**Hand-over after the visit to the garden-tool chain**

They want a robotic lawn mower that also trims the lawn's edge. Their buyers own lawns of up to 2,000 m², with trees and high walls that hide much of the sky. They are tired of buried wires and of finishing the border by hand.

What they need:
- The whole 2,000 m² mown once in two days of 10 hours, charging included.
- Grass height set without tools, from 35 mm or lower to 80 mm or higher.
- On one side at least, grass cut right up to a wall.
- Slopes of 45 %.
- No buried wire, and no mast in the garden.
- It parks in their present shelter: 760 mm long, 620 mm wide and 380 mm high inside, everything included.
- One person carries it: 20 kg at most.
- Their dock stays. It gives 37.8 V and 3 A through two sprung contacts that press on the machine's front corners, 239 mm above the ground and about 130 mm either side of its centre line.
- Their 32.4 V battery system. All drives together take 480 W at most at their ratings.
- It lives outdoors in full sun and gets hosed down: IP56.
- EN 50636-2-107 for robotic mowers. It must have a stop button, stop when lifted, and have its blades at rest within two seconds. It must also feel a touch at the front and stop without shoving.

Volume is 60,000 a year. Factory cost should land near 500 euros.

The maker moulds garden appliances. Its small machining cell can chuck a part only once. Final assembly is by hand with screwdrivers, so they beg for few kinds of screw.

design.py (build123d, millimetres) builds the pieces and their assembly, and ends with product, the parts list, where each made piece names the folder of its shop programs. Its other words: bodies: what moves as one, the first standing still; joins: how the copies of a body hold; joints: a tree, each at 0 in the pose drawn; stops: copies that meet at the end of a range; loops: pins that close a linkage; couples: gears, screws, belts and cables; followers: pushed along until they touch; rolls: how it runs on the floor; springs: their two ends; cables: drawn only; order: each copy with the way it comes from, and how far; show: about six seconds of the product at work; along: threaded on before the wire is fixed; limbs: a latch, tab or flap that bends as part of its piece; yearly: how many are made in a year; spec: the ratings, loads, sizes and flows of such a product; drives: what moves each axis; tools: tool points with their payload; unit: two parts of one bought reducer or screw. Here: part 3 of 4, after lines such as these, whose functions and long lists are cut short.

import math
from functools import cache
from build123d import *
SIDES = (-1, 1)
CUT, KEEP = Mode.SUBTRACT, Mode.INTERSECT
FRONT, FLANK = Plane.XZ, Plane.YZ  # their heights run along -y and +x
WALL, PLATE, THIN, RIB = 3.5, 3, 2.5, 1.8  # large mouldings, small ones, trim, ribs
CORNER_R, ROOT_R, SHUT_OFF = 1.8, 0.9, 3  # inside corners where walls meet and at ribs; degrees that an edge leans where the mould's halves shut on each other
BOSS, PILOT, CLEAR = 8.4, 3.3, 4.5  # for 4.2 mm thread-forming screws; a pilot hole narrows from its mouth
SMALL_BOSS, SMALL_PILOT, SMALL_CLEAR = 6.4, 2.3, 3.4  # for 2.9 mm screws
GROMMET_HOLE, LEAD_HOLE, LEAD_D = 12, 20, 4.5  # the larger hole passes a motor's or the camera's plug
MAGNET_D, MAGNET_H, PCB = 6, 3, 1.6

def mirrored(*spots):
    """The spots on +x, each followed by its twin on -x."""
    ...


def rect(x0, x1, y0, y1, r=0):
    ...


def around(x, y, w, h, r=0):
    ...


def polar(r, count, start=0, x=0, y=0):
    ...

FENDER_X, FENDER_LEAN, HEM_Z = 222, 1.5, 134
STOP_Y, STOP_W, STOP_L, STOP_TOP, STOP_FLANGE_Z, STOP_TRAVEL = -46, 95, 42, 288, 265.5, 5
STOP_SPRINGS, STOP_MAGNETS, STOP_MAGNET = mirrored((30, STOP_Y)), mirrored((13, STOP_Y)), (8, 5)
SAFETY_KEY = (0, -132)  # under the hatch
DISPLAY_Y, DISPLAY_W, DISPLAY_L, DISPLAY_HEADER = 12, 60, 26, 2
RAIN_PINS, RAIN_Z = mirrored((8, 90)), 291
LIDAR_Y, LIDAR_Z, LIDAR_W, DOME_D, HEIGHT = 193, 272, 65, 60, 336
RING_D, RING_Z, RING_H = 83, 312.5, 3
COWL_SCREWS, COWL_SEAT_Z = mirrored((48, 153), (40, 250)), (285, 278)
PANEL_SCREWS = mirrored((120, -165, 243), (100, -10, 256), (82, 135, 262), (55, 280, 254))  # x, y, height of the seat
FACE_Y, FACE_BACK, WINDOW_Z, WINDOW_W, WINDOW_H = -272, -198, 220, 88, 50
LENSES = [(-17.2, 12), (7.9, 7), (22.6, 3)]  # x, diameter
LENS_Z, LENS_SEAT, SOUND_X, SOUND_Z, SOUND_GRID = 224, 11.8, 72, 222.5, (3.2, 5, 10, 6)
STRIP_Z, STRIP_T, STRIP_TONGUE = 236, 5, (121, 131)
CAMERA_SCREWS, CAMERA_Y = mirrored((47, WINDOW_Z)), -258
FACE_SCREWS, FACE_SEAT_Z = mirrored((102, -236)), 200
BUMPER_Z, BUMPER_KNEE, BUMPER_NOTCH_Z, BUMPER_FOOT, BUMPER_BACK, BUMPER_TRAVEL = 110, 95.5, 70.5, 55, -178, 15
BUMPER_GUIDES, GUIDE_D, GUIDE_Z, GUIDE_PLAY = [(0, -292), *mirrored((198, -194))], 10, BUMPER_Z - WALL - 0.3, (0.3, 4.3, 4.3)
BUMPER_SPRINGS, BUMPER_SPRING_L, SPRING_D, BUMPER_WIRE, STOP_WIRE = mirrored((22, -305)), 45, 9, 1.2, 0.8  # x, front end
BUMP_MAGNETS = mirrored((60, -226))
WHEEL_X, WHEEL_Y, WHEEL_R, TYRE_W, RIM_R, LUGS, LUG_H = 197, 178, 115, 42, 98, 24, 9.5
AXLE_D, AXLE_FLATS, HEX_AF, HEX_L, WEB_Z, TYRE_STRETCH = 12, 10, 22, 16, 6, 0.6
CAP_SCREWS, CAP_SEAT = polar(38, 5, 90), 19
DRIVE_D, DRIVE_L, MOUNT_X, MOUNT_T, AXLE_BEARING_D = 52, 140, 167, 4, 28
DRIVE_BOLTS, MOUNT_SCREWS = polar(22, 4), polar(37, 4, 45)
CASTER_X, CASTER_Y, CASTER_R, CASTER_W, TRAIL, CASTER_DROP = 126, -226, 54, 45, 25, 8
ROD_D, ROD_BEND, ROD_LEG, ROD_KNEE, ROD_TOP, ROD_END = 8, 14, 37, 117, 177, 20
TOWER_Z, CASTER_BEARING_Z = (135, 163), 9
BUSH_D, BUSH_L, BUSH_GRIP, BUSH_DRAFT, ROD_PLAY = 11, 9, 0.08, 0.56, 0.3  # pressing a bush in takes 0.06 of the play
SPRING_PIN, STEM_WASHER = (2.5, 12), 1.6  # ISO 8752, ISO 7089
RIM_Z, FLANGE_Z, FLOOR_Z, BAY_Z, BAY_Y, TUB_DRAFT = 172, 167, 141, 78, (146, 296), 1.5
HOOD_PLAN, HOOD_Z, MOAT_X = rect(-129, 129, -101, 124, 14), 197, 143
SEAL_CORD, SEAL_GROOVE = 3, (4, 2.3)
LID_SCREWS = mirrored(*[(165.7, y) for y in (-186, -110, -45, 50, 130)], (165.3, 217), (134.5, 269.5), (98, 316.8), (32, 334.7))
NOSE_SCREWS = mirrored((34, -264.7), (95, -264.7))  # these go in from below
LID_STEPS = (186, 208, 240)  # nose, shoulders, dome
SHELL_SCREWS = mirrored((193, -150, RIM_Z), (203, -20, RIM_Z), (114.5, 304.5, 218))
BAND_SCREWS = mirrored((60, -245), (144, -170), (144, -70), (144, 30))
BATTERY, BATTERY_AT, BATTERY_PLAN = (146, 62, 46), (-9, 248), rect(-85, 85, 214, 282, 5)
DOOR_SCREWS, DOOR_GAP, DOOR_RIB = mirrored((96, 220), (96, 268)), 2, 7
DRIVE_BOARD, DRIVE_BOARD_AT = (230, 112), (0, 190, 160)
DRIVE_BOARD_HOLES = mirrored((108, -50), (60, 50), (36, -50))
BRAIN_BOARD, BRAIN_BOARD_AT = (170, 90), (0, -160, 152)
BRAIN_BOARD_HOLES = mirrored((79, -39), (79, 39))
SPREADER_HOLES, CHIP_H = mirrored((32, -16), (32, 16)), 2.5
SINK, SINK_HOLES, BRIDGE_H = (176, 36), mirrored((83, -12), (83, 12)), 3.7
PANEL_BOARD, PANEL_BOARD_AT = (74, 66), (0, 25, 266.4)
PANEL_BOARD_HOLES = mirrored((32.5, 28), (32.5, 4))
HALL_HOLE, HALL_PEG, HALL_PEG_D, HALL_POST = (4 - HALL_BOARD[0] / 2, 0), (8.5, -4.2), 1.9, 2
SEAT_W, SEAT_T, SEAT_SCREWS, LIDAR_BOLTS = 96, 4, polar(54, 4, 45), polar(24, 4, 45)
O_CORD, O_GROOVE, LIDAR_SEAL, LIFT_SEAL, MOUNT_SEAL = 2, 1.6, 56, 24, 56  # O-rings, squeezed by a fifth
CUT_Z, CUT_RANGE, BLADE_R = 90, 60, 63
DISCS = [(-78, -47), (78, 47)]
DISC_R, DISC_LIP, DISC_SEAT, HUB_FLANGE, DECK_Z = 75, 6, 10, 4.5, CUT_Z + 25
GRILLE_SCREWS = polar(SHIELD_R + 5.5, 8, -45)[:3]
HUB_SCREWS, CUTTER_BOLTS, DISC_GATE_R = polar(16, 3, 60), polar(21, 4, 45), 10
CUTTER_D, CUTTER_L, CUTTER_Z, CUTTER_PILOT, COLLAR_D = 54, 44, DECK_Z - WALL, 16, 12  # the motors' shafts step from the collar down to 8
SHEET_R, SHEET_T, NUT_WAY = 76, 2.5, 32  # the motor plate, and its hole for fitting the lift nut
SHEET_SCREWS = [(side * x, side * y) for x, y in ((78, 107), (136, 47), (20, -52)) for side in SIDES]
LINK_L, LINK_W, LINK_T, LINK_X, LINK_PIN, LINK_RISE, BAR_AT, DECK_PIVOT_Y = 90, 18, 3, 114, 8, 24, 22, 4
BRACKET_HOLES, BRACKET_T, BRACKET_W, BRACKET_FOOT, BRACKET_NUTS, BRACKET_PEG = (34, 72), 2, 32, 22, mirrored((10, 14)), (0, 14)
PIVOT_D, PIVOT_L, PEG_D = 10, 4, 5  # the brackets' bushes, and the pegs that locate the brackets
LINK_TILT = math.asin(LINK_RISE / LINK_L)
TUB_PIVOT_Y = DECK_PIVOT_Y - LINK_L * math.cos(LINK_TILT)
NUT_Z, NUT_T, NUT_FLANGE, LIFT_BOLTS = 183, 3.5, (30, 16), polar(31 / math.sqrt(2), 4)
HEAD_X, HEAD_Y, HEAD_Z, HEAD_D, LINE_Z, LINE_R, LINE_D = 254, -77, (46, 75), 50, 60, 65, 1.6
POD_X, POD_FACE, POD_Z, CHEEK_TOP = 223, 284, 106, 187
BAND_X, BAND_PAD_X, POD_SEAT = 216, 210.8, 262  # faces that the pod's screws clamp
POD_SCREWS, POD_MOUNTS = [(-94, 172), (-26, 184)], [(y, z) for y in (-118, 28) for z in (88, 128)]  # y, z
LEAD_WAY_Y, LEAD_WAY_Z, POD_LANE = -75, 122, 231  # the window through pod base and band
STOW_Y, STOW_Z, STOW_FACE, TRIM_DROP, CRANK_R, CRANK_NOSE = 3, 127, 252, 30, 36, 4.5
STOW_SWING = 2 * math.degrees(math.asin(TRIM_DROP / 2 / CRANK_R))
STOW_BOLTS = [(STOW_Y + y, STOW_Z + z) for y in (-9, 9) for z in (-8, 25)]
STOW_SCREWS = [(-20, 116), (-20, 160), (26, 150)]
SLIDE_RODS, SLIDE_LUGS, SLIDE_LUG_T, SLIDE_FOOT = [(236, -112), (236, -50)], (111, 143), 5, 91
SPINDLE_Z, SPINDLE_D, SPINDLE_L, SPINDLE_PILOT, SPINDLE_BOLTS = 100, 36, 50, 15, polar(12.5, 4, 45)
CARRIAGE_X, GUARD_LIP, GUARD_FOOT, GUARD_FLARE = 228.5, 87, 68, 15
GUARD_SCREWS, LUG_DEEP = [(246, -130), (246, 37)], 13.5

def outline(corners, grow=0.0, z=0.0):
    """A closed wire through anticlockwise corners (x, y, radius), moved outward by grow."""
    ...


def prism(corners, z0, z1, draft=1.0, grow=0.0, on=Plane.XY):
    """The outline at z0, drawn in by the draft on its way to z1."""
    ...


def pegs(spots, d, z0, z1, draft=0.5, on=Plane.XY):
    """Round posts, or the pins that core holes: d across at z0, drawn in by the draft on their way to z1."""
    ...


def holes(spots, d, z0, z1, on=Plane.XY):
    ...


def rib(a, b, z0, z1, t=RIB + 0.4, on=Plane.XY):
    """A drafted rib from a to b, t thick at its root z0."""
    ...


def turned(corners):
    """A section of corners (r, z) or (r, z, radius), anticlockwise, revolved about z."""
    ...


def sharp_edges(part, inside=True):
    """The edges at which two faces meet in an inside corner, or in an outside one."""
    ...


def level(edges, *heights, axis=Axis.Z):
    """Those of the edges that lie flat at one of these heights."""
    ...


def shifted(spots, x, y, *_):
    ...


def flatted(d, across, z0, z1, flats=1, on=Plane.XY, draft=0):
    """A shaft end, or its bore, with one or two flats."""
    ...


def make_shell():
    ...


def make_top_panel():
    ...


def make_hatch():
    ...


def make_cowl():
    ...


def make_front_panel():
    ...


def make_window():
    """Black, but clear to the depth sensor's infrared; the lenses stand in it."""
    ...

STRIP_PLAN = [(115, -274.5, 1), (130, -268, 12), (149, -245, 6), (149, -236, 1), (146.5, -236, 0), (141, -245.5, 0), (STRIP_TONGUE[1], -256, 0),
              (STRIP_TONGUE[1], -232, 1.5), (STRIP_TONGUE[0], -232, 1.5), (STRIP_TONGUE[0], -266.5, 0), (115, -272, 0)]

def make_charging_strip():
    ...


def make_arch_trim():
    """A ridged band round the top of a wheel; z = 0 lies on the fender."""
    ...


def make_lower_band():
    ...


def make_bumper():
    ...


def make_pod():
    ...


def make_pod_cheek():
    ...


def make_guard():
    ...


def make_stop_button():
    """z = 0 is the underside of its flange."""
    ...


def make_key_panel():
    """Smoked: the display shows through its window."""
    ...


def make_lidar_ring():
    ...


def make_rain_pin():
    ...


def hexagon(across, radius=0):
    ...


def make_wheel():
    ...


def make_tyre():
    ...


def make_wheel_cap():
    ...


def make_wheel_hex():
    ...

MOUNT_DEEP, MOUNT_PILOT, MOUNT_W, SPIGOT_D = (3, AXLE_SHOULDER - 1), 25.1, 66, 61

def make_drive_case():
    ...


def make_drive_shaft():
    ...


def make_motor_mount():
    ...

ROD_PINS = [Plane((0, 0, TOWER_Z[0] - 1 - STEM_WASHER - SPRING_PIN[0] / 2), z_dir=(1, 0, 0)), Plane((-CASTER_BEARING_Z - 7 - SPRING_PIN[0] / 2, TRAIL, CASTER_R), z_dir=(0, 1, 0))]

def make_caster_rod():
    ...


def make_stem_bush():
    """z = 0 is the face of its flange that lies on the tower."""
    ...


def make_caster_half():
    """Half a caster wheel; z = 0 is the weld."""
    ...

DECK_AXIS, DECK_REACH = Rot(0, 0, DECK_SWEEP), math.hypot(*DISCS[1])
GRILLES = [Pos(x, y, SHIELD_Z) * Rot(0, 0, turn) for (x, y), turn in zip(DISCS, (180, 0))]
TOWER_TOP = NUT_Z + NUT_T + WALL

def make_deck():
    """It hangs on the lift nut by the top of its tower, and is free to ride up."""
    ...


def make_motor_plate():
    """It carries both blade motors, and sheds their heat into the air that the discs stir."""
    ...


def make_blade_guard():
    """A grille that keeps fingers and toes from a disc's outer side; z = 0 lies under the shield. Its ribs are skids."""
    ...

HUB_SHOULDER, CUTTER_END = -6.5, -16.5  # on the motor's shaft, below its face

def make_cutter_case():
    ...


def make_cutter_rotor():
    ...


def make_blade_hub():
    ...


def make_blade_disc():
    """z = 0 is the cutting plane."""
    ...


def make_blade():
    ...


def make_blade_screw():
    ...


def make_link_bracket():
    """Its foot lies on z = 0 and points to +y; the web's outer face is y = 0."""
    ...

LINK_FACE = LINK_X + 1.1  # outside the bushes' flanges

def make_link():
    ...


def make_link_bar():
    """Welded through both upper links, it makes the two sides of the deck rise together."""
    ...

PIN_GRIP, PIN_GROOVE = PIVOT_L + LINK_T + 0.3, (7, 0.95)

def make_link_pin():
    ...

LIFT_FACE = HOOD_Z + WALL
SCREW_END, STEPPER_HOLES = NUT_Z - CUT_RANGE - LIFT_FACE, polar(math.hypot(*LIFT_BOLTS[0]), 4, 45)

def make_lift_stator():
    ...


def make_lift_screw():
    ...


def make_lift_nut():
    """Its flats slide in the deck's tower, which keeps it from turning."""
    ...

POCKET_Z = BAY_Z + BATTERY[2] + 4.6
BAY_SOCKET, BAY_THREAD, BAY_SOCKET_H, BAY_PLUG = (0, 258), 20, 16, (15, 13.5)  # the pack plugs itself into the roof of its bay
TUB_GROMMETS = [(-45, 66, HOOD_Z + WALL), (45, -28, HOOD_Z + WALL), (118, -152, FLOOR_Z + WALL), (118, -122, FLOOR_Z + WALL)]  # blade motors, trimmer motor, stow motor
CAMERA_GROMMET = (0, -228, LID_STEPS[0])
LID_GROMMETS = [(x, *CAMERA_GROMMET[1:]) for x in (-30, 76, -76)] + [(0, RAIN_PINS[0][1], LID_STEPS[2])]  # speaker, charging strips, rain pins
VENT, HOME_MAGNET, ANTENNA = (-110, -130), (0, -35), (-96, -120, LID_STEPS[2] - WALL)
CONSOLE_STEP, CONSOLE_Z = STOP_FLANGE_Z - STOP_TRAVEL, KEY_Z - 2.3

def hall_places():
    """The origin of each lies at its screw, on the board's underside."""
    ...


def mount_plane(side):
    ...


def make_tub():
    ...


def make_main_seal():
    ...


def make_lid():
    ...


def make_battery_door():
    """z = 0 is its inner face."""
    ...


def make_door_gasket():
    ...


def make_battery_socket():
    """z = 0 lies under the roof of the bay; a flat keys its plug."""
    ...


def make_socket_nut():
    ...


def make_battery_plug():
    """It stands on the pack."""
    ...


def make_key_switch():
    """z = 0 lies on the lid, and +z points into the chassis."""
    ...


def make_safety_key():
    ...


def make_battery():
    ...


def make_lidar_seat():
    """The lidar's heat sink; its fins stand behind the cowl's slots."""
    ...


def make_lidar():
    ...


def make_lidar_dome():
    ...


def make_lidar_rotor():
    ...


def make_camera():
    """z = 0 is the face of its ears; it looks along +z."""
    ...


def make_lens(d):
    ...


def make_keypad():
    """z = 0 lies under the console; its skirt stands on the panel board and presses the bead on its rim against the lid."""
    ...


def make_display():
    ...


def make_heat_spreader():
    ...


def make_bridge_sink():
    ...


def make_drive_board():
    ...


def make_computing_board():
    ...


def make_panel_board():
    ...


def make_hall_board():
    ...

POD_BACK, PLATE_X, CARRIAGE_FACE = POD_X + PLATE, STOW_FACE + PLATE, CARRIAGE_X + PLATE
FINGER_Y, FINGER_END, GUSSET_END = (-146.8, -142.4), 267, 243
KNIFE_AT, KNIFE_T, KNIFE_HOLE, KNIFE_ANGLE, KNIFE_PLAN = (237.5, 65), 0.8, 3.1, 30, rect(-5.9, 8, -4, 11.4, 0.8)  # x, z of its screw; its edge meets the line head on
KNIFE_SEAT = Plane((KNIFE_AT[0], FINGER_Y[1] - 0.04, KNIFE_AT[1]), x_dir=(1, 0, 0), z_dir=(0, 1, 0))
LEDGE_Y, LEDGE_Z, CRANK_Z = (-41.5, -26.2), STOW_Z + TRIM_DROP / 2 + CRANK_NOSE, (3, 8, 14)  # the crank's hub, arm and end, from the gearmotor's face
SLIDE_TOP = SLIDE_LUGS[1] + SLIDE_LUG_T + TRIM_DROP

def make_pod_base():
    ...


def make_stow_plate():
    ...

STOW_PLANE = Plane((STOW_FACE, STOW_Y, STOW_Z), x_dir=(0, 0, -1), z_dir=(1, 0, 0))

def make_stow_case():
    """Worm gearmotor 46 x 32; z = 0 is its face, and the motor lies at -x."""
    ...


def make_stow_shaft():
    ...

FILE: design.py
def make_stow_crank():
    """The carriage lies on its nose, and is free to ride up. z = 0 is the gearmotor's face; the arm is cranked to clear the ledge."""
    hub, arm, end = CRANK_Z
    with BuildPart() as crank:
        add(pegs([(0, 0)], 12.4, end - 0.1, hub + 0.2, 1) + pegs([(CRANK_R, 0)], 2 * CRANK_NOSE, end - 0.1, arm))
        add(prism([(0, -5, 0), (CRANK_R - 2, 1, 0), (CRANK_R - 1, 6.5, 2), (0, 5, 0)], end - 0.1, end - 4, 1))
        add([flatted(6.04, 5.54, hub, end, draft=-0.5), *pegs([(CRANK_R, 0)], 3.6, end, arm)], mode=CUT)
    return crank.part


@cache
def make_trimmer_carriage():
    """It slides straight down on two rods, and takes motor, guard, kerb finger and line knife with it."""
    (outer, inner), (ahead, behind), head, lugs = FINGER_Y, LEDGE_Y, [(HEAD_X, HEAD_Y)], POD_Z + LUG_DEEP + 0.4
    wall = [(outer - 0.4, 48.9, 1), (inner + 4.8, 48.9, 1), (inner + 4.8, 54, 0), (inner + 2.4, 56, 0), (inner + 2.4, 78, 3), (42, 78, 3), (42, lugs, 1), (32, lugs, 1), (26, POD_Z - 3, 3), (behind + 0.4, POD_Z - 3, 0),
            (behind + 0.4, LEDGE_Z + 4.2, 1), (ahead - 0.4, LEDGE_Z + 4.2, 1), (ahead - 0.4, SLIDE_LUGS[0] - 0.2, 0), (-125, SLIDE_LUGS[0] - 0.2, 0), (-125, lugs, 1), (-140, lugs, 2), (-140, 96, 0), (outer - 0.4, 85, 0)]
    angle = [(outer, 49.3, 1), (inner + 4.4, 49.3, 1), (inner + 4.4, 53.4, 0.8), (inner, 53.4, 0), (inner, 84.5, 1), (outer, 84.5, 1)]
    ledge = [(ahead, SPINDLE_Z - 2, 0), (ahead + 3.4, SPINDLE_Z - 2, 0), (ahead + 3.4, LEDGE_Z - 0.3, 1), (behind, LEDGE_Z - 0.3, 0), (behind, LEDGE_Z + 3.8, 0), (ahead, LEDGE_Z + 3.8, 2)]
    with BuildPart() as carriage:
        add(prism(angle, CARRIAGE_FACE, FINGER_END, 0.6, on=FLANK))  # finger that keeps the head off kerbs, with the gusset that carries the knife
        add(prism(rect(-160, -130, 57, 90), FINGER_END + 1, GUSSET_END, 0.6, on=FLANK), mode=CUT)
        add([prism(wall, CARRIAGE_X, CARRIAGE_FACE, 2, on=FLANK), prism(ledge, CARRIAGE_FACE, STOW_FACE + CRANK_Z[2] + 1, 0.5, on=FLANK)])
        add(prism(rect(SLIDE_RODS[0][1], ahead + 3.8, SPINDLE_Z - 3.7, SPINDLE_Z + 0.7), CARRIAGE_FACE, HEAD_X + 21, 0.5, on=FLANK))  # shelf for the motor
        add([prism(around(HEAD_Y + side * 20.6, SPINDLE_Z + 4, THIN, 10), CARRIAGE_FACE, HEAD_X + 17, 0.5, on=FLANK) for side in SIDES])
        add([rib((y0, z), (y1, z), CARRIAGE_FACE, CARRIAGE_FACE + 9, on=FLANK) for y0, y1, z in ((-139, 41, 80), (ahead + 2, 41, SPINDLE_Z - 1.5), (-139, SLIDE_RODS[0][1], SPINDLE_Z - 1.5))])
        roots = level(sharp_edges(carriage.part), CARRIAGE_FACE, axis=Axis.X)
        fillet([edge for edge in roots if 80 < edge.center().Z < SPINDLE_Z + 1 and edge.length > 20], ROOT_R)  # shelf and ribs; the knife's seat stays flat
        add([prism(rect(y - 7, y + 7, SLIDE_FOOT, SLIDE_LUGS[0] - 0.1), CARRIAGE_X, x + 7, 0.5, on=FLANK) for x, y in SLIDE_RODS])
        add([prism(around(y, POD_Z + LUG_DEEP / 2, BOSS + 0.3, LUG_DEEP), CARRIAGE_FACE, x + BOSS / 2, 0.6, on=FLANK) for x, y in GUARD_SCREWS])  # lugs that carry the guard
        add([prism(around(y, POD_Z + LUG_DEEP / 2, BOSS - 4, LUG_DEEP - 4.6), CARRIAGE_X, x - BOSS / 2, 0.6, on=FLANK) for x, y in GUARD_SCREWS], mode=CUT)
        add(pegs(GUARD_SCREWS, PILOT, POD_Z - 0.2, POD_Z + LUG_DEEP - 2) + holes(SLIDE_RODS, ROD_D - BUSH_GRIP, SLIDE_FOOT, SLIDE_LUGS[0]) + holes([(0, 0)], 3.2, -5, 1, KNIFE_SEAT), mode=CUT)
        add(holes(head, SPINDLE_D + 0.4, SPINDLE_Z, SPINDLE_Z + 2) + holes(shifted(SPINDLE_BOLTS, HEAD_X, HEAD_Y), SMALL_BOSS, SPINDLE_Z - PLATE, SPINDLE_Z - 5), mode=CUT)
        add(holes(head, SPINDLE_PILOT + 0.2, SPINDLE_Z - 5, SPINDLE_Z) + holes(shifted(SPINDLE_BOLTS, HEAD_X, HEAD_Y), SMALL_CLEAR, SPINDLE_Z - PLATE, SPINDLE_Z), mode=CUT)
    return carriage.part


SLIDE_L = SLIDE_TOP - SLIDE_FOOT - 1
SLIDE_SECTION = [(0, -SLIDE_L), (ROD_D / 2 - 0.6, -SLIDE_L), (ROD_D / 2, 1 - SLIDE_L), (ROD_D / 2, 0), (6, 0), (6, 2), (5.5, 2.5), (0, 2.5)]


def make_slide_rod():
    """Its knurled end is pressed into the carriage; its head is the lower stop."""
    with BuildPart() as rod:
        with BuildSketch(FRONT):
            Polygon(*SLIDE_SECTION, align=None)
        revolve(axis=Axis.Z)
    return rod.part


# Line feed. A pawl in the head flies out above 3800 rpm and springs back as the head stops; each move lets the spool turn by half a tooth, so every start feeds 11 to 24 mm of line.
# There is no button to release the spool by hand
COVER_Z, SPOOL_Z, HEAD_HUB_R = 52.7, (52.9, 65.5), 6.6
FEED_TEETH, TOOTH_R, TOOTH_T, TOOTH_TOP = 5, (16, 19.3), 3, 68.8
PAWL_Z, PAWL_THROW, PAWL_PEG, PAWL_PEG_R, PAWL_TONGUE = (TOOTH_TOP + 0.2, HEAD_Z[1] - THIN - 0.2), 3.3, 3.4, 17.2, 6.6
FEED_SPRING, FEED_WIRE, FEED_SPRING_L = 3, 0.3, 8.4


def make_spindle_case():
    r, bore, pilot = SPINDLE_D / 2, COLLAR_D / 2 + 0.1, SPINDLE_PILOT / 2
    with BuildPart() as case:
        add(turned([(bore, -2), (pilot, -2), (pilot, 0), (r, 0, 0.5), (r, SPINDLE_L, 2), (0, SPINDLE_L), (0, SPINDLE_L - 3), (r - 2, SPINDLE_L - 3), (r - 2, 8), (bore, 8)]))
        add(holes(SPINDLE_BOLTS, 3, 0, 6), mode=CUT)
    return case.part


SPINDLE_END = COVER_Z + 0.3 - SPINDLE_Z


def make_spindle_rotor():
    shoulder = HEAD_Z[1] - SPINDLE_Z
    with BuildPart() as rotor:
        add([*holes([(0, 0)], COLLAR_D, shoulder, SPINDLE_L - 3.1), *holes([(0, 0)], SPINDLE_D - 6, 10, SPINDLE_L - 5), flatted(8, 7, SPINDLE_END, shoulder)])
        add(holes([(0, 0)], 4, SPINDLE_END, SPINDLE_END + 12), mode=CUT)
    return rotor.part


def line_ways():
    """The notches in the head for the line and the cover's tabs."""
    return [prism(around(side * HEAD_D / 2, 0, 8, 7.4), HEAD_Z[0] + THIN - 1, LINE_Z + 1.2, SHUT_OFF) for side in SIDES]

def make_trimmer_head():
    """Its heights are those above the ground."""
    r, rim, ceiling = HEAD_D / 2, HEAD_Z[0] + THIN, HEAD_Z[1] - THIN
    with BuildPart() as head:
        add(turned([(0, COVER_Z), (HEAD_HUB_R - 0.2, COVER_Z), (HEAD_HUB_R, ceiling), (r - 2.6, ceiling), (r - 2.3, rim), (r, rim), (r - 0.4, HEAD_Z[1], 1.5), (0, HEAD_Z[1])]))
        add([rib(a, b, rim, HEAD_Z[1] - 4, 2.6) for a, b in zip(polar(r - 1.5, 12, 15), polar(r + 0.8, 12, 15))])  # grip ribs
        for y in (PAWL_TONGUE / 2 + 1.5, PAWL_TONGUE / 2 + 6.5):  # these guide the pawl's tongue and offset its weight
            add([rib((13.4, side * y), (math.sqrt((r - 1.6) ** 2 - y**2), side * y), ceiling, PAWL_Z[0], 2.6) for side in SIDES])
        add(flatted(8.05, 7.05, HEAD_Z[1], COVER_Z, draft=-0.6), mode=CUT)
        add(line_ways(), mode=CUT)
    return head.part


def make_feed_pawl():
    """Its heavy side is -x. At rest the peg under its tongue holds a tooth of the spool; thrown out, the other peg does."""
    (low, top), w, eye = PAWL_Z, PAWL_TONGUE / 2, HEAD_HUB_R + 0.2
    seat, end = HEAD_HUB_R + FEED_SPRING_L, PAWL_PEG_R + PAWL_PEG / 2 + 0.3
    half = [(-18.5, 3, 3), (-14.3, 13, 2), (-7, 13, 2), (-4, 9.4, 2), (12.7, 9.4, 2), (12.7, w, 0.5), (end, w, 1)]
    with BuildPart() as pawl:
        add(prism([(x, -y, r) for x, y, r in half] + half[::-1], low, top))
        add(pegs([(PAWL_PEG_R, 0), (PAWL_THROW - PAWL_PEG_R, 0)], PAWL_PEG, low, SPOOL_Z[1] + 0.4))
        add(prism(rect(HEAD_HUB_R + PAWL_THROW, seat + 0.2, -w + 0.4, w - 0.4), low, low - 1.2))  # floor under the spring
        add([prism(rect(-HEAD_HUB_R, HEAD_HUB_R + PAWL_THROW, -eye, eye, 3), low - 2, top, 0), prism(rect(0, seat, -FEED_SPRING / 2 - 0.2, FEED_SPRING / 2 + 0.2), low, top, 0)], mode=CUT)
    return pawl.part


def make_head_cover():
    r, low, rim = HEAD_D / 2, HEAD_Z[0], HEAD_Z[0] + THIN
    with BuildPart() as cover:
        add(turned([(CLEAR / 2, COVER_Z - THIN), (7, COVER_Z - THIN), (8, low), (r - 0.2, low, 1.5), (r, rim), (10.6, rim), (10, COVER_Z), (CLEAR / 2, COVER_Z)]))
        add([prism(around(side * (r - 0.2), 0, 3.6, 6.8), rim, LINE_Z - 3, SHUT_OFF) for side in SIDES])
    return cover.part


def make_spool():
    (low, high), (tip, root) = SPOOL_Z, TOOTH_R
    first = -math.degrees(math.asin((PAWL_PEG + TOOTH_T) / 2 / PAWL_PEG_R))  # this tooth lies against the pawl
    with BuildPart() as spool:
        add(turned([(6.8, low), (21.5, low), (21.5, low + 1.5), (8.8, low + 1.8), (8.8, high - 1.8), (21.5, high - 1.5), (21.5, high), (21.4, TOOTH_TOP), (root + 0.1, TOOTH_TOP), (root, high), (7, high)]))
        add([rib(a, b, high, TOOTH_TOP, TOOTH_T) for a, b in zip(polar(tip, FEED_TEETH, first), polar(root + 1, FEED_TEETH, first))])
    return spool.part


def make_trimmer_line():
    """Three metres wound up, and the end that cuts."""
    with BuildPart() as line:
        add([turned([(8.85, SPOOL_Z[0] + 2), (19, SPOOL_Z[0] + 2, 1), (19, SPOOL_Z[1] - 2, 1), (8.85, SPOOL_Z[1] - 2)]), *holes([(0, LINE_Z)], LINE_D, 18, LINE_R, FLANK)])
    return line.part


def make_line_knife():
    edge, run = KNIFE_PLAN[1][0], KNIFE_T / math.tan(math.radians(KNIFE_ANGLE))
    with BuildPart() as knife:
        add(Face(outline(KNIFE_PLAN)))
        extrude(amount=KNIFE_T)
        add(holes([(0, 0)], KNIFE_HOLE, 0, KNIFE_T), mode=CUT)
        with BuildSketch(FRONT):
            Polygon((edge, 0.05), (edge, KNIFE_T + 0.05), (edge - run, KNIFE_T + 0.05), align=None)
        extrude(amount=20, both=True, mode=CUT)
    return knife.part


# Standard parts
@cache
def make_screw(d, length, head, high, point=False):
    tip = [(0.1 * d, -length), (d / 2, 0.8 * d - length)] if point else [(0.4 * d, -length), (d / 2, 0.12 * d - length)]
    with BuildPart() as screw:
        add(turned([(0, -length), *tip, (d / 2, 0), (head / 2, 0), (head / 2, high, high * 0.45), (0, high)]))
        add([prism(around(0, 0, w, l), high, high * 0.45, 0) for w, l in ((d, d / 5), (d / 5, d))], mode=CUT)
    return screw.part


@cache
def make_sleeve(bore, outside, z0, z1):
    """Washers, bearing rings, inserts, magnets and springs."""
    with BuildPart() as sleeve:
        with BuildSketch(Plane.XY.offset(z0)):
            Circle(outside / 2)
            if bore:
                Circle(bore / 2, mode=CUT)
        extrude(amount=z1 - z0)
    return sleeve.part


STOP_SPRING_L = STOP_TOP - THIN - CONSOLE_STEP


def make_stop_spring():
    return make_sleeve(SPRING_D - 2 * STOP_WIRE, SPRING_D, 0, STOP_SPRING_L)


def make_bumper_spring():
    return make_sleeve(SPRING_D - 2 * BUMPER_WIRE, SPRING_D, 0, BUMPER_SPRING_L)


def make_feed_spring():
    return make_sleeve(FEED_SPRING - 2 * FEED_WIRE, FEED_SPRING, 0, FEED_SPRING_L)


def make_grommet(hole, bore):
    """z = 0 lies on the wall."""
    r = hole / 2
    return make_revolved((bore / 2, -WALL - 3), (r - 0.4, -WALL - 3), (r + 1, -WALL), (r, -WALL), (r, 0), (r + 2, 0), (r + 2, 2, 0.8), (bore / 2, 2))


def make_revolved(*section):
    with BuildPart() as part:
        add(turned(section))
    return part.part


def make_o_ring(bore, cord):
    with BuildPart() as ring:
        Torus((bore + cord) / 2, cord / 2)
    return ring.part


def make_spring_pin():
    d, length = SPRING_PIN
    with BuildPart() as pin:
        Cylinder(d / 2, length)
        chamfer(pin.edges().filter_by(GeomType.CIRCLE), 0.2)
        Cylinder(d / 2 - 0.5, length, mode=CUT)
        Box(d, 0.3, length, align=(Align.MIN, Align.CENTER, Align.CENTER), mode=CUT)
    return pin.part


def make_lock_nut():
    with BuildPart() as nut:
        add([Rot(0, 0, 30) * prism(hexagon(5.5), 0, 2.4, 0), turned([(0, 2.4), (2.6, 2.4), (2.6, 4, 0.4), (0, 4)])])
        add(holes([(0, 0)], 3, 0, 4), mode=CUT)
    return nut.part


def make_e_clip():
    with BuildPart() as clip:
        with BuildSketch():
            Circle(7)
            Circle(PIN_GROOVE[0] / 2, mode=CUT)
            Rectangle(8, 5.8, align=(Align.MIN, Align.CENTER), mode=CUT)
        extrude(amount=0.9)
    return clip.part


def make_block(length, width, height):
    with BuildPart() as block:
        Box(length, width, height, align=(Align.CENTER, Align.CENTER, Align.MIN))
    return block.part


def make_plug(length, width, height):
    """A board socket with its keyed plug in it."""
    with BuildPart() as plug:
        add([prism(around(0, 0, length, width, 0.5), 0, height * 0.6, 0), prism(around(0, 0, length - 1.2, width - 1.2, 0.5), height * 0.6, height, 0)])
        add(prism(around(0, width / 2, length / 3, 1.6), height * 0.4, height * 0.9, 0))  # latch
    return plug.part


# Sockets on the boards, by their references: kind and place on the board
PLUG_SIZES = {"Supply plug": (12.4, 11.8, 22), "Power plug": (9.6, 9.6, 19), "Motor plug": (15.7, 7.4, 16), "Wheel plug": (18.7, 7.4, 16), "Encoder plug": (17.4, 5.8, 10), "Small plug": (12.4, 5.8, 10), "Sensor plug": (7.9, 4.5, 8), "Data plug": (13.3, 4.3, 7),
              "Stepper plug": (14.9, 5.8, 10), "Panel plug": (9.9, 4.5, 8), "Key plug": (7.4, 5.8, 10), "Lidar plug": (9.5, 4.3, 7)}
# Lift, computing board, panel, key switch, lidar and camera differ in series or pin count, so none of their leads fits another's socket
DRIVE_PLUGS = {
    "J1": ("Supply plug", 80, 44), "J2": ("Power plug", 100, 44),  # battery, charging strips
    "J3": ("Wheel plug", 35, 42), "J4": ("Wheel plug", -35, 42), "J5": ("Motor plug", -40, -37), "J6": ("Motor plug", 40, -37), "J7": ("Motor plug", 92, -34),  # wheels, discs, trimmer
    "J8": ("Stepper plug", 16, -48), "J9": ("Encoder plug", 102, -14), "J10": ("Small plug", -84, -47), "J11": ("Panel plug", -16, -48),  # lift, stow, computing board, panel
    **{f"J{12 + k}": ("Sensor plug", -106, -30 + 11 * k) for k in range(4)},  # bump and lift
    "J16": ("Sensor plug", -66, -48), "J17": ("Sensor plug", 0, -48), "J18": ("Sensor plug", 0, -38),  # deck home, stop
    "J19": ("Key plug", 104, 0), "J20": ("Sensor plug", 106, 11),  # key switch, the pack's thermistor
}
BRAIN_PLUGS = {"J1": ("Small plug", -60, 36), "J2": ("Lidar plug", 60, 36), "J3": ("Data plug", 0, 38), "J4": ("Sensor plug", -20, 38)}  # drive board, lidar, camera, speaker
SUPPLY_PINS, SUPPLY_PEGS = mirrored((2.85, -3), (2.85, 2.7)), mirrored((8, 3))  # Molex Mega-Fit
AERIAL_AT, PANEL_PLUGS, HALL_PLUG = (-72, 14), [(-12, 29), (12, 29)], 8.5


def up(x, y, z):
    """The place of a screw that goes in from below."""
    return Location((x, y, z), (180, 0, 0))


def sideways(x, y, z, side=1):
    return Plane((x, y, z), x_dir=(0, side, 0), z_dir=(side, 0, 0)).location


def forward(x, y, z):
    return Location((x, y, z), (90, 0, 0))


def plug_places(kind):
    boards = ((DRIVE_BOARD_AT, DRIVE_PLUGS), (BRAIN_BOARD_AT, BRAIN_PLUGS))
    return [Pos(at) * Pos(x, y, PCB) for at, plugs in boards for name, x, y in plugs.values() if name == kind]


LEFT_RIGHT = (1, -1)  # the mower's left is +x
WHEELS = [sideways(side * WHEEL_X, WHEEL_Y, WHEEL_R, side) for side in LEFT_RIGHT]
MOUNTS = [mount_plane(side).location for side in LEFT_RIGHT]
CASTERS = [Pos(side * CASTER_X, CASTER_Y) for side in LEFT_RIGHT]
CASTER_HALVES = [caster * Pos(0, TRAIL, CASTER_R) * Rot(0, 90, 0) * turn for caster in CASTERS for turn in (Rot(), Rot(0, 0, 150) * Rot(180, 0, 0))]
CUTTERS = [Pos(x, y, CUTTER_Z) for x, y in DISCS]
BLADES = [Pos(x, y, CUT_Z) * Rot(0, 0, 120 * k) * Pos(BLADE_R, 0) for x, y in DISCS for k in range(3)]
BRACKETS = [Pos(side * LINK_X, y, z) * Rot(0, 0, side * 90) * Rot(0, turn, 0) for y, z, turn in ((DECK_PIVOT_Y, DECK_Z, 0), (TUB_PIVOT_Y, HOOD_Z, 180)) for side in LEFT_RIGHT]
DECK_PIVOTS = [(side * LINK_X, DECK_PIVOT_Y, DECK_Z + z) for side in LEFT_RIGHT for z in BRACKET_HOLES]
TUB_PIVOTS = [(x, TUB_PIVOT_Y, z - LINK_RISE) for x, _, z in DECK_PIVOTS]
LINKS = [Plane((math.copysign(LINK_FACE, x), y, z), x_dir=(0, math.cos(LINK_TILT), math.sin(LINK_TILT)), z_dir=(x, 0, 0)).location for x, y, z in TUB_PIVOTS]
PINS = [sideways(x - math.copysign(PIVOT_L - 1, x), y, z, math.copysign(1, x)) for x, y, z in DECK_PIVOTS + TUB_PIVOTS]
CRANK_AT = STOW_PLANE.location * Rot(0, 0, -90 - STOW_SWING / 2)
SOCKET_AT, KEY_AT, SHEET_Z = Pos(*BAY_SOCKET, POCKET_Z), up(*SAFETY_KEY, LID_STEPS[2]), CUTTER_Z - SHEET_T
HEAD, LIDAR_AT, STOP_AT = Pos(HEAD_X, HEAD_Y), Pos(0, LIDAR_Y, LIDAR_Z), Pos(0, STOP_Y, STOP_FLANGE_Z)
BRAIN_TOP, CAMERA_AT = Pos(BRAIN_BOARD_AT) * Pos(0, 0, PCB), forward(0, CAMERA_Y, WINDOW_Z)
FEED_ENDS = [(HEAD_X + HEAD_HUB_R + reach, HEAD_Y, sum(PAWL_Z) / 2) for reach in (0, FEED_SPRING_L)]

if __name__ == "__main__":
    screw, long_screw = make_screw(4.2, 13, 8, 3.5, True), make_screw(4.2, 22, 8, 3.5, True)
    small_screw, short_screw = make_screw(2.9, 9.5, 5.5, 2.4, True), make_screw(2.9, 6.5, 5.5, 2.4, True)
    m3x6, m3x8 = make_screw(3, 6, 5.6, 2.4), make_screw(3, 8, 5.6, 2.4)
    m4x8, m4x10, m4x12 = [make_screw(4, length, 8, 3.1) for length in (8, 10, 12)]
    magnet, push_ring, cross_pin = make_sleeve(0, MAGNET_D, 0, MAGNET_H), make_sleeve(ROD_D, 15, 0, 1.3), make_spring_pin()
    grommet, lead_grommet, end_washer, hub_washer = make_grommet(GROMMET_HOLE, 8), make_grommet(LEAD_HOLE, LEAD_D), make_sleeve(3.2, 12, 0, 1), make_sleeve(4.3, 12, 0, 1)
    link_bush = make_revolved((LINK_PIN / 2 + 0.05, 0), (PIVOT_D / 2, 0), (PIVOT_D / 2, PIVOT_L - 1), (7.5, PIVOT_L - 1), (7.5, PIVOT_L), (LINK_PIN / 2 + 0.05, PIVOT_L))
    tub, lid, deck, wheel, tyre, cap, hexes = make_tub(), make_lid(), make_deck(), make_wheel(), make_tyre(), make_wheel_cap(), make_wheel_hex()
    mount, drive_case, drive_shaft, rod, caster_half = make_motor_mount(), make_drive_case(), make_drive_shaft(), make_caster_rod(), make_caster_half()
    cutter_case, cutter_rotor, grille, hub, disc = make_cutter_case(), make_cutter_rotor(), make_blade_guard(), make_blade_hub(), make_blade_disc()
    stem_bush, slide_rod, socket_seal, socket_nut = make_stem_bush(), make_slide_rod(), make_o_ring(BAY_THREAD, 1.5), make_socket_nut()
    blade, blade_screw, bracket, link, pin, clip = make_blade(), make_blade_screw(), make_link_bracket(), make_link(), make_link_pin(), make_e_clip()
    hall, strip, trim, rain_pin, o_ring = make_hall_board(), make_charging_strip(), make_arch_trim(), make_rain_pin(), make_o_ring(MOUNT_SEAL, O_CORD)
    plugs = {kind: make_plug(*size) for kind, size in PLUG_SIZES.items()}
    assembly = Compound(children=[
        Location() * tub,  # Chassis tub-1
        Pos(0, 0, RIM_Z - SEAL_GROOVE[1] / 2) * make_main_seal(),  # Main seal-1
        Location() * lid,  # Lid-1
        *[Pos(x, y, RIM_Z + WALL) * screw for x, y in LID_SCREWS],  # Lid screw
        *[up(x, y, RIM_Z - 12) * long_screw for x, y in NOSE_SCREWS],  # Nose screw
        *[Pos(at) * grommet for at in LID_GROMMETS],  # Grommet
        *[Pos(at) * lead_grommet for at in (*TUB_GROMMETS, CAMERA_GROMMET)],  # Lead grommet
        Pos(*VENT, FLOOR_Z + WALL) * make_revolved((2, -WALL - 2), (6, -WALL - 2), (7, -WALL), (6, -WALL), (6, 0), (8, 0), (8, 4, 1.5), (0, 4), (0, 2), (2, 2)),  # Vent-1
        Pos(*BATTERY_AT, BAY_Z + 1) * make_battery(),  # Battery-1
        SOCKET_AT * make_battery_socket(),  # Battery socket-1
        KEY_AT * make_key_switch(),  # Key switch-1
        KEY_AT * make_safety_key(),  # Safety key-1
        *[at * Pos(0, 0, -0.6) * socket_seal for at in (SOCKET_AT, KEY_AT)],  # Socket seal
        *[at * Pos(0, 0, WALL) * socket_nut for at in (SOCKET_AT, KEY_AT)],  # Socket nut
        Pos(*BAY_SOCKET, BAY_Z + 1 + BATTERY[2]) * make_battery_plug(),  # Battery plug-1
        *[Pos(x, BATTERY_AT[1], BAY_Z + 0.3 + BATTERY[2]) * make_block(40, 44, 5) for x in (-50, 38)],  # Battery pad
        Pos(0, 0, BAY_Z - DOOR_GAP) * make_battery_door(),  # Battery door-1
        Pos(0, 0, BAY_Z - DOOR_GAP) * make_door_gasket(),  # Door gasket-1
        *[up(x, y, BAY_Z - DOOR_GAP - WALL) * screw for x, y in DOOR_SCREWS],  # Door screw
        Location() * make_shell(),  # Shell-1
        *[up(x, y, z - WALL) * screw for x, y, z in SHELL_SCREWS],  # Shell screw
        *[sideways(side * FENDER_X, WHEEL_Y, HEM_Z, side) * Rot(-FENDER_LEAN, 0, 0) * Pos(0, WHEEL_R - HEM_Z, 0.1) * trim for side in LEFT_RIGHT],  # Arch trim
        Location() * make_top_panel(),  # Top panel-1
        *[up(x, y, z - WALL) * screw for x, y, z in PANEL_SCREWS],  # Panel screw
        Location() * make_hatch(),  # Hatch-1
        STOP_AT * make_stop_button(),  # Stop button-1
        *[Pos(x, y, CONSOLE_STEP) * make_stop_spring() for x, y in STOP_SPRINGS],  # Stop spring
        Pos(0, 0, CONSOLE_Z) * make_key_panel(),  # Key panel-1
        Pos(0, 0, CONSOLE_Z - WALL) * make_keypad(),  # Keypad-1
        Pos(0, DISPLAY_Y, PANEL_BOARD_AT[2] + PCB) * make_display(),  # Display-1
        *[Pos(x, y, RAIN_Z) * rain_pin for x, y in RAIN_PINS],  # Rain pin
        Location() * make_cowl(),  # Cowl-1
        *[up(x, y, COWL_SEAT_Z[k // 2] - THIN) * screw for k, (x, y) in enumerate(COWL_SCREWS)],  # Cowl screw
        Pos(0, LIDAR_Y, RING_Z) * make_lidar_ring(),  # Lidar ring-1
        LIDAR_AT * make_lidar(),  # Lidar-1
        LIDAR_AT * make_lidar_dome(),  # Lidar dome-1
        LIDAR_AT * make_lidar_rotor(),  # Lidar rotor-1
        LIDAR_AT * Pos(0, 0, -SEAT_T) * make_lidar_seat(),  # Lidar seat-1
        LIDAR_AT * Pos(0, 0, -SEAT_T - O_GROOVE / 2) * make_o_ring(64, O_CORD),  # Seat ring-1
        LIDAR_AT * Pos(0, 0, -O_GROOVE / 2) * make_o_ring(LIDAR_SEAL, O_CORD),  # Lidar seal-1
        *[LIDAR_AT * up(x, y, -SEAT_T) * m3x8 for x, y in LIDAR_BOLTS],  # Lidar bolt
        *[LIDAR_AT * Pos(x, y) * make_screw(2.9, 13, 5.5, 2.4, True) for x, y in SEAT_SCREWS],  # Seat screw
        Location() * make_front_panel(),  # Front panel-1
        *[Pos(x, y, FACE_SEAT_Z + PLATE + 0.02) * screw for x, y in FACE_SCREWS],  # Face screw
        forward(0, FACE_Y + 2, WINDOW_Z) * make_window(),  # Window-1
        CAMERA_AT * make_camera(),  # Depth camera-1
        CAMERA_AT * Pos(LENSES[0][0], LENS_Z - WINDOW_Z, LENS_SEAT) * make_lens(LENSES[0][1]),  # Large lens-1
        CAMERA_AT * Pos(LENSES[1][0], LENS_Z - WINDOW_Z, LENS_SEAT) * make_lens(LENSES[1][1]),  # Small lens-1
        *[CAMERA_AT * up(x, 0, -2) * small_screw for x, _ in CAMERA_SCREWS],  # Camera screw
        forward(-SOUND_X, FACE_Y + THIN, SOUND_Z) * make_revolved((0, -5.5), (8, -5.5), (8, -3), (14.5, -3), (18, -0.7), (18, 0), (15.6, 0), (6, -2), (0, -1.2)),  # Speaker-1
        Pos(0, 0, STRIP_Z) * strip,  # Charging strip-1
        Location((0, 0, STRIP_Z + STRIP_T), (0, 180, 0)) * strip,  # Charging strip-2
        Location() * make_lower_band(),  # Lower band-1
        *[up(x, y, FLOOR_Z - WALL) * screw for x, y in BAND_SCREWS],  # Band screw
        Location() * make_bumper(),  # Bumper-1
        *[Location((x, y, BUMPER_Z + SPRING_D / 2 + 0.1), (-90, 0, 0)) * make_bumper_spring() for x, y in BUMPER_SPRINGS],  # Bumper spring
        *[up(x, y, GUIDE_Z) * make_sleeve(5.3, 25, 0, 1.5) for x, y in BUMPER_GUIDES],  # Guide washer
        *[up(x, y, GUIDE_Z - 1.5) * screw for x, y in BUMPER_GUIDES],  # Guide screw
        *[Pos(x, y, FLOOR_Z - 2 - MAGNET_H) * magnet for x, y in BUMP_MAGNETS],  # Magnet
        Pos(*HOME_MAGNET, TOWER_TOP) * make_sleeve(3.2, 8, 0, MAGNET_H),  # Home magnet-1
        Pos(*HOME_MAGNET, TOWER_TOP + MAGNET_H) * small_screw,  # Magnet screw-1
        *[Pos(x, y, STOP_FLANGE_Z + 0.5) * make_sleeve(0, STOP_MAGNET[0], 0, STOP_MAGNET[1]) for x, y in STOP_MAGNETS],  # Stop magnet
        *[at * drive_case for at in MOUNTS],  # Drive gearmotor
        *[at * drive_shaft for at in MOUNTS],  # Drive shaft
        *[at * mount for at in MOUNTS],  # Motor mount
        *[at * Pos(0, 0, O_GROOVE / 2) * o_ring for at in MOUNTS],  # Mount ring
        *[at * Pos(x, y, MOUNT_T) * m4x10 for at in MOUNTS for x, y in DRIVE_BOLTS],  # Drive bolt
        *[at * Pos(x, y, MOUNT_T) * screw for at in MOUNTS for x, y in MOUNT_SCREWS],  # Mount screw
        *[at * Pos(0, 0, MOUNT_DEEP[0]) * make_sleeve(17.2, AXLE_BEARING_D, 0, 8) for at in MOUNTS],  # Axle bearing outer
        *[at * Pos(0, 0, MOUNT_DEEP[0]) * make_sleeve(AXLE_D, 17.1, 0, 8) for at in MOUNTS],  # Axle bearing inner
        *[at * up(0, 0, MOUNT_DEEP[0] + 15.5) * make_revolved((5.8, 2), (7.5, 0.4), (8.2, 0.4), (8.2, 5), (12, 5), (12, 0), (14, 0), (14, 7), (7.5, 7)) for at in MOUNTS],  # Shaft seal
        *[at * wheel for at in WHEELS],  # Wheel
        *[at * tyre for at in WHEELS],  # Tyre
        *[at * Pos(0, 0, WEB_Z - HEX_L) * hexes for at in WHEELS],  # Wheel hex
        *[at * Pos(0, 0, WEB_Z + WALL) * make_sleeve(6.4, 18, 0, 1.6) for at in WHEELS],  # Axle washer
        *[at * Pos(0, 0, WEB_Z + WALL + 1.6) * make_screw(6, 16, 10.5, 3.3) for at in WHEELS],  # Axle screw
        *[at * cap for at in WHEELS],  # Wheel cap
        *[at * Pos(x, y, CAP_SEAT + THIN) * screw for at in WHEELS for x, y in CAP_SCREWS],  # Cap screw
        *[at * rod for at in CASTERS],  # Caster rod
        *[at * place * stem_bush for at in CASTERS for place in (up(0, 0, TOWER_Z[0]), Pos(0, 0, TOWER_Z[1]))],  # Stem bush
        *[at * plane.location * cross_pin for at in CASTERS for plane in ROD_PINS],  # Cross pin
        *[at * up(0, 0, TOWER_Z[0] - 1) * make_sleeve(8.4, 16, 0, STEM_WASHER) for at in CASTERS],  # Stem washer
        *[at * Pos(0, 0, TOWER_Z[1] + 1 + CASTER_DROP) * push_ring for at in CASTERS],  # Stem ring
        *[at * Pos(0, 0, TOWER_Z[1] - 6) * make_revolved((8, 0), (9.3, 0), (9.3, 22.5, 2), (0, 22.5), (0, 21.2), (8, 21.2)) for at in CASTERS],  # Stem cap
        *[at * Pos(0, 0, TOWER_Z[1] + 2.3 + CASTER_DROP) * make_sleeve(ROD_D + 0.1, 14, 0, 3) for at in CASTERS],  # Stem magnet
        *[at * caster_half for at in CASTER_HALVES],  # Caster half
        *[at * Pos(0, 0, CASTER_BEARING_Z) * make_sleeve(12.6, 22, 0, 7) for at in CASTER_HALVES],  # Caster bearing outer
        *[at * Pos(0, 0, CASTER_BEARING_Z) * make_sleeve(ROD_D, 12.5, 0, 7) for at in CASTER_HALVES],  # Caster bearing inner
        *[at * Pos(0, 0, CASTER_BEARING_Z + 7) * make_sleeve(ROD_D, 12, 0, 1.3) for at in CASTER_HALVES[::2]],  # Axle ring
        Location() * deck,  # Deck-1
        *[at * cutter_case for at in CUTTERS],  # Blade motor
        *[at * cutter_rotor for at in CUTTERS],  # Blade rotor
        *[at * up(x, y, -SHEET_T) * m4x8 for at in CUTTERS for x, y in CUTTER_BOLTS],  # Motor bolt
        Pos(0, 0, SHEET_Z) * DECK_AXIS * make_motor_plate(),  # Motor plate-1
        *[up(x, y, SHEET_Z) * screw for x, y in SHEET_SCREWS],  # Deck screw
        Pos(0, 0, SHEET_Z) * make_revolved((0, -1.5), (18, -1.5, 1), (18, 0), (NUT_WAY / 2, 0), (NUT_WAY / 2, SHEET_T), (16.6, SHEET_T), (15.6, 5.5), (14.6, 5.5), (14.6, 0), (0, 0)),  # Hole plug-1
        *[at * grille for at in GRILLES],  # Blade guard
        *[at * up(x, y, -PLATE) * screw for at in GRILLES for x, y in GRILLE_SCREWS],  # Grille screw
        *[Pos(x, y, CUT_Z + DISC_SEAT) * hub for x, y in DISCS],  # Blade hub
        *[at * up(0, 0, CUTTER_END - 0.3) * hub_washer for at in CUTTERS],  # Hub washer
        *[at * up(0, 0, CUTTER_END - 1.3) * m4x8 for at in CUTTERS],  # Hub bolt
        *[Pos(x, y, CUT_Z) * disc for x, y in DISCS],  # Blade disc
        *[up(x, y, CUT_Z + DISC_SEAT - WALL) * m4x8 for at in DISCS for x, y in shifted(HUB_SCREWS, *at)],  # Disc screw
        *[at * up(0, 0, 1) * make_sleeve(4, 5, -6, 0) for at in BLADES],  # Blade insert
        *[at * blade for at in BLADES],  # Blade
        *[at * up(0, 0, 1) * blade_screw for at in BLADES],  # Blade screw
        *[at * bracket for at in BRACKETS],  # Link bracket
        *[at * Pos(x, y, BRACKET_T) * make_revolved((2, -0.9), (2.7, -0.9), (2.7, 0), (3.95, 0), (3.95, 2), (2, 2)) for at in BRACKETS for x, y in BRACKET_NUTS],  # Clinch nut
        *[at * up(x, y, -WALL - SHEET_T) * m4x12 for at in BRACKETS[:2] for x, y in BRACKET_NUTS],  # Bracket bolt
        *[at * up(x, y, -WALL) * m4x10 for at in BRACKETS[2:] for x, y in BRACKET_NUTS],  # Hood bolt
        *[at * link for at in LINKS],  # Link
        LINKS[1] * Pos(BAR_AT, 0, -LINK_FACE) * make_link_bar(),  # Link bar-1
        *[at * link_bush for at in PINS],  # Link bush
        *[at * pin for at in PINS],  # Link pin
        *[at * Pos(0, 0, PIN_GRIP + 0.025) * Rot(0, 0, -90) * clip for at in PINS],  # Link clip
        Pos(0, 0, LIFT_FACE) * Rot(0, 0, 45) * make_lift_stator(),  # Lift motor-1
        Pos(0, 0, LIFT_FACE - O_GROOVE / 2) * make_o_ring(LIFT_SEAL, O_CORD),  # Lift seal-1
        Pos(0, 0, LIFT_FACE) * make_lift_screw(),  # Lift screw-1
        Pos(0, 0, NUT_Z) * make_lift_nut(),  # Lift nut-1
        *[up(x, y, HOOD_Z) * m3x8 for x, y in LIFT_BOLTS],  # Lift bolt
        *[at * end_washer for at in (up(0, 0, LIFT_FACE + SCREW_END), CRANK_AT * Pos(0, 0, CRANK_Z[2]))],  # End washer
        *[at * Pos(0, 0, 1) * m3x8 for at in (up(0, 0, LIFT_FACE + SCREW_END), CRANK_AT * Pos(0, 0, CRANK_Z[2]))],  # End screw
        Location() * make_pod_base(),  # Pod base-1
        *[sideways(BAND_PAD_X + (FLOOR_Z - WALL - z) * math.tan(math.radians(0.5)), y, z, -1) * make_screw(4.2, 16, 8, 3.5, True) for y, z in POD_MOUNTS],  # Base screw
        Location() * make_pod(),  # Pod-1
        *[sideways(POD_SEAT - THIN, y, z, -1) * screw for y, z in POD_SCREWS],  # Pod screw
        Location() * make_pod_cheek(),  # Pod cheek-1
        Location() * make_guard(),  # Guard-1
        *[up(x, y, POD_Z - THIN) * screw for x, y in GUARD_SCREWS],  # Guard screw
        KNIFE_SEAT.location * make_line_knife(),  # Line knife-1
        forward(KNIFE_AT[0], FINGER_Y[0] + 0.06, KNIFE_AT[1]) * make_screw(3, 10, 5.6, 2.4),  # Knife screw-1
        KNIFE_SEAT.offset(KNIFE_T).location * make_lock_nut(),  # Knife nut-1
        Location() * make_stow_plate(),  # Stow plate-1
        *[sideways(PLATE_X, y, z) * screw for y, z in STOW_SCREWS],  # Plate screw
        STOW_PLANE.location * make_stow_case(),  # Stow gearmotor-1
        CRANK_AT * make_stow_shaft(),  # Stow shaft-1
        CRANK_AT * make_stow_crank(),  # Stow crank-1
        *[sideways(PLATE_X, y, z) * m3x6 for y, z in STOW_BOLTS],  # Stow bolt
        Location() * make_trimmer_carriage(),  # Trimmer carriage-1
        *[Pos(x, y, SLIDE_TOP) * slide_rod for x, y in SLIDE_RODS],  # Slide rod
        HEAD * Pos(0, 0, SPINDLE_Z) * make_spindle_case(),  # Trimmer motor-1
        HEAD * Pos(0, 0, SPINDLE_Z) * make_spindle_rotor(),  # Trimmer rotor-1
        *[HEAD * up(x, y, SPINDLE_Z - PLATE) * m3x8 for x, y in SPINDLE_BOLTS],  # Spindle bolt
        HEAD * make_trimmer_head(),  # Trimmer head-1

        HEAD * make_feed_pawl(),  # Feed pawl-1
        sideways(*FEED_ENDS[0]) * make_feed_spring(),  # Feed spring-1
        HEAD * make_spool(),  # Spool-1
        HEAD * make_trimmer_line(),  # Trimmer line-1
        HEAD * make_head_cover(),  # Head cover-1
        HEAD * up(0, 0, COVER_Z - THIN) * hub_washer,  # Head washer-1
        HEAD * up(0, 0, COVER_Z - THIN - 1) * m4x12,  # Head screw-1
        Pos(DRIVE_BOARD_AT) * make_drive_board(),  # Drive board-1
        Pos(BRAIN_BOARD_AT) * make_computing_board(),  # Computing board-1
        *[Pos(at) * Pos(x, y, PCB) * small_screw for at, spots in ((DRIVE_BOARD_AT, DRIVE_BOARD_HOLES), (BRAIN_BOARD_AT, BRAIN_BOARD_HOLES)) for x, y in spots],  # Board screw
        BRAIN_TOP * make_block(21, 21, CHIP_H),  # Processor-1
        BRAIN_TOP * make_heat_spreader(),  # Heat spreader-1
        *[Pos(BRAIN_BOARD_AT) * up(x, y, 0) * short_screw for x, y in SPREADER_HOLES],  # Spreader screw
        Pos(DRIVE_BOARD_AT) * Pos(0, 0, PCB) * make_bridge_sink(),  # Bridge sink-1
        *[Pos(DRIVE_BOARD_AT) * up(x, y, 0) * short_screw for x, y in SINK_HOLES],  # Sink screw
        Pos(PANEL_BOARD_AT) * make_panel_board(),  # Panel board-1
        *[Pos(PANEL_BOARD_AT) * up(x, y, 0) * small_screw for x, y in PANEL_BOARD_HOLES],  # Panel board screw
        *[at * Pos(-HALL_HOLE[0], 0) * hall for at in hall_places()],  # Hall board
        *[at * Pos(0, 0, PCB) * make_screw(2.2, 6.5, 4.2, 1.8, True) for at in hall_places()],  # Hall screw
        up(*ANTENNA) * make_block(12, 40, 0.4),  # Antenna-1
        *[at * plugs["Supply plug"] for at in plug_places("Supply plug")],  # Supply plug
        *[at * plugs["Power plug"] for at in plug_places("Power plug")],  # Power plug
        *[at * plugs["Encoder plug"] for at in plug_places("Encoder plug")],  # Encoder plug
        *[at * plugs["Motor plug"] for at in plug_places("Motor plug")],  # Motor plug
        *[at * plugs["Wheel plug"] for at in plug_places("Wheel plug")],  # Wheel plug
        *[at * plugs["Small plug"] for at in plug_places("Small plug")],  # Small plug
        *[at * plugs["Sensor plug"] for at in plug_places("Sensor plug")],  # Sensor plug
        *[at * plugs["Data plug"] for at in plug_places("Data plug")],  # Data plug
        *[at * plugs["Stepper plug"] for at in plug_places("Stepper plug")],  # Stepper plug
        *[at * plugs["Panel plug"] for at in plug_places("Panel plug")],  # Panel plug
        *[at * plugs["Key plug"] for at in plug_places("Key plug")],  # Key plug
        *[at * plugs["Lidar plug"] for at in plug_places("Lidar plug")],  # Lidar plug
    ])


def n(name, *numbers):
    return [f"{name}-{k}" for k in numbers]


def run(name, first, last):
    return n(name, *range(first, last + 1))


def made(name, material, finish, **more):
    return {name: {"folder": name.lower().replace(" ", "_"), "material": material, "finish": finish, **more}}


def bought(names, what, material=None, finish=None, grams=None, **more):
    told = {"bought": what, "material": material, "finish": finish, "grams": grams, **more}
    return {name: {key: value for key, value in told.items() if value} for name in names.split(", ")}


def tapped(spots, d, pitch, z0, z1, male=False):
    return [{"male": male, "d": d, "pitch": pitch, "from": [x, y, z0], "to": [x, y, z1]} for x, y in spots]


def sealing(names, what, d, pitch, length, grams):
    """Screws that pass the wall of the sealed chassis."""
    # The O-ring lies in a groove under the head and is not drawn
    return bought(names, f"self-sealing pan head {what} x {length}, with an O-ring under its head", STAINLESS, STAINLESS, grams, threads=tapped([(0, 0)], d, pitch, 0, -length, True))


def put(copies, way, travel, **more):
    return {"put": [copies] if isinstance(copies, str) else copies, "from": list(way), "travel": travel, **more}


def group(name, first, *steps):
    return {"group": name, "steps": [{"put": [first] if isinstance(first, str) else first}, *steps]}


def hinge(name, on, moves, at, axis, **more):
    return {"name": name, "type": "hinge", "on": on, "moves": moves, "at": list(at), "axis": list(axis), **more}


def lead(d, cores, finish, *corners):
    """A cable along corners (x, y, z) or (x, y, z, body), with a bend of 3.3 diameters at each."""
    points, bodies = [Vector(c[:3]) for c in corners], [(*c, "chassis")[3] for c in corners]
    ways = [(b - a).normalized() for a, b in zip(points, points[1:])]
    through = [(bodies[0], points[0], ways[0])]
    for body, at, come, go in zip(bodies[1:], points[1:], ways, ways[1:]):
        reach = 3.3 * d * math.tan(math.radians(come.get_angle(go)) / 2)
        through += [(body, at - come * reach, come), (body, at + go * reach, go)]
    through.append((bodies[-1], points[-1], ways[-1]))
    through = [p for p, q in zip(through, through[1:] + [None]) if not q or (p[1] - q[1]).length > 1]
    return {"d": d, "cores": cores, "finish": finish, "through": [[body, [round(v, 1) for v in at], [round(v, 3) for v in way]] for body, at, way in through]}


def into(ref, z, aside=0, plugs=DRIVE_PLUGS, at=DRIVE_BOARD_AT):
    """The last two corners of a cable that comes down from height z into a plug."""
    kind, x, y = plugs[ref]
    return [(at[0] + x + aside, at[1] + y, height) for height in (z, at[2] + PCB + PLUG_SIZES[kind][2])]


def into_brain(ref, z):
    return into(ref, z, 0, BRAIN_PLUGS, BRAIN_BOARD_AT)


def hall_lead(k, rise, *corners):
    at = hall_places()[k]
    return lead(2, 3, "grey plastic", *[tuple((at * Pos(HALL_PLUG, 0, z)).position) for z in (PCB, rise)], *corners)


def nose_hall_lead(k):
    x, _, seat = (hall_places()[k] * Pos(HALL_PLUG, 0, 0)).position
    z, lane, cross = 178 + 3 * (k > 1), -MOAT_X + 4.5 - 3 * k, -109 - 3 * k
    end = into(f"J{12 + k}", z)
    return hall_lead(k, z - seat, (x, cross, z), (lane, cross, z), (lane, end[0][1], z), *end)


def pod_lead(ref, aside, turn, grommet, lane, z):
    """Down the pod's base, through the band and up through the tub's floor, then along the left wall to the drive board."""
    y, (gx, gy, _), end = LEAD_WAY_Y + aside, grommet, into(ref, z)
    return [(POD_LANE, y, LEAD_WAY_Z), (turn, y, LEAD_WAY_Z), (gx, gy, LEAD_WAY_Z), (gx, gy, z), (lane, gy + 26, z), (lane, end[0][1], z), *end]


def blade_lead(k, ref):
    """It hangs in a loop that pays out as the deck sinks."""
    motor, grommet = Vector(DISCS[k]), Vector(TUB_GROMMETS[k][:2])
    (x, y, _), (u, v, _), (gx, gy, _) = motor, motor + (grommet - motor).normalized() * 34, grommet
    return lead(LEAD_D, 8, "black rubber", (x, y, CUTTER_Z + CUTTER_L, "deck"), (x, y, 184, "deck"), (u, v, 184, "deck"), (u, v, 136, "deck"), (gx, gy, 136), (gx, gy, 222), *into(ref, 222))


def wheel_lead(side, ref):
    end = into(ref, 197)
    return lead(5, 10, "black rubber", (side * (MOUNT_X - DRIVE_L), WHEEL_Y, WHEEL_R), (side * 8, WHEEL_Y, WHEEL_R), (side * 8, WHEEL_Y + 12, 146), (end[0][0], 266, 146), (end[0][0], 266, 197), *end)


def strip_lead(side, finish):
    x, z, (gx, gy, _) = side * sum(STRIP_TONGUE) / 2, STRIP_Z + STRIP_T / 2, LID_GROMMETS[1 + (side < 0)]
    height, lane, end = 174.5 + side * 1.5, MOAT_X + 6, into("J2", 191 + side * 1.5, side * 2.1)
    return lead(2.5, 1, finish, (x, STRIP_PLAN[7][1], z), (x, -212, z), (gx + side * 12, -210, 222), (gx, gy, 214), (gx, gy, height), (max(gx, 50), -200 - side * 3, height), (lane, -150, height), (lane, -100, height),
                (lane, -70, end[0][2]), (lane, 205, end[0][2]), *end)


X, Y, Z, DOWN, AHEAD = (1, 0, 0), (0, 1, 0), (0, 0, 1), (0, 0, -1), (0, -1, 0)
OUT = [X, (-1, 0, 0)]
WHITE, DARK, BLACK, BLUE = "white plastic", "#2b2c2f plastic", "#1b1b1d plastic", "#1668c4 plastic"
STAINLESS = "stainless steel"
GEARMOTOR = "brushless gear motor 52 mm, 32 V 45 W, three stages 60:1, 58 rpm, 6 N m, with Hall sensors and a spring-applied brake, 0.1 N m on the motor's shaft, 6 W"
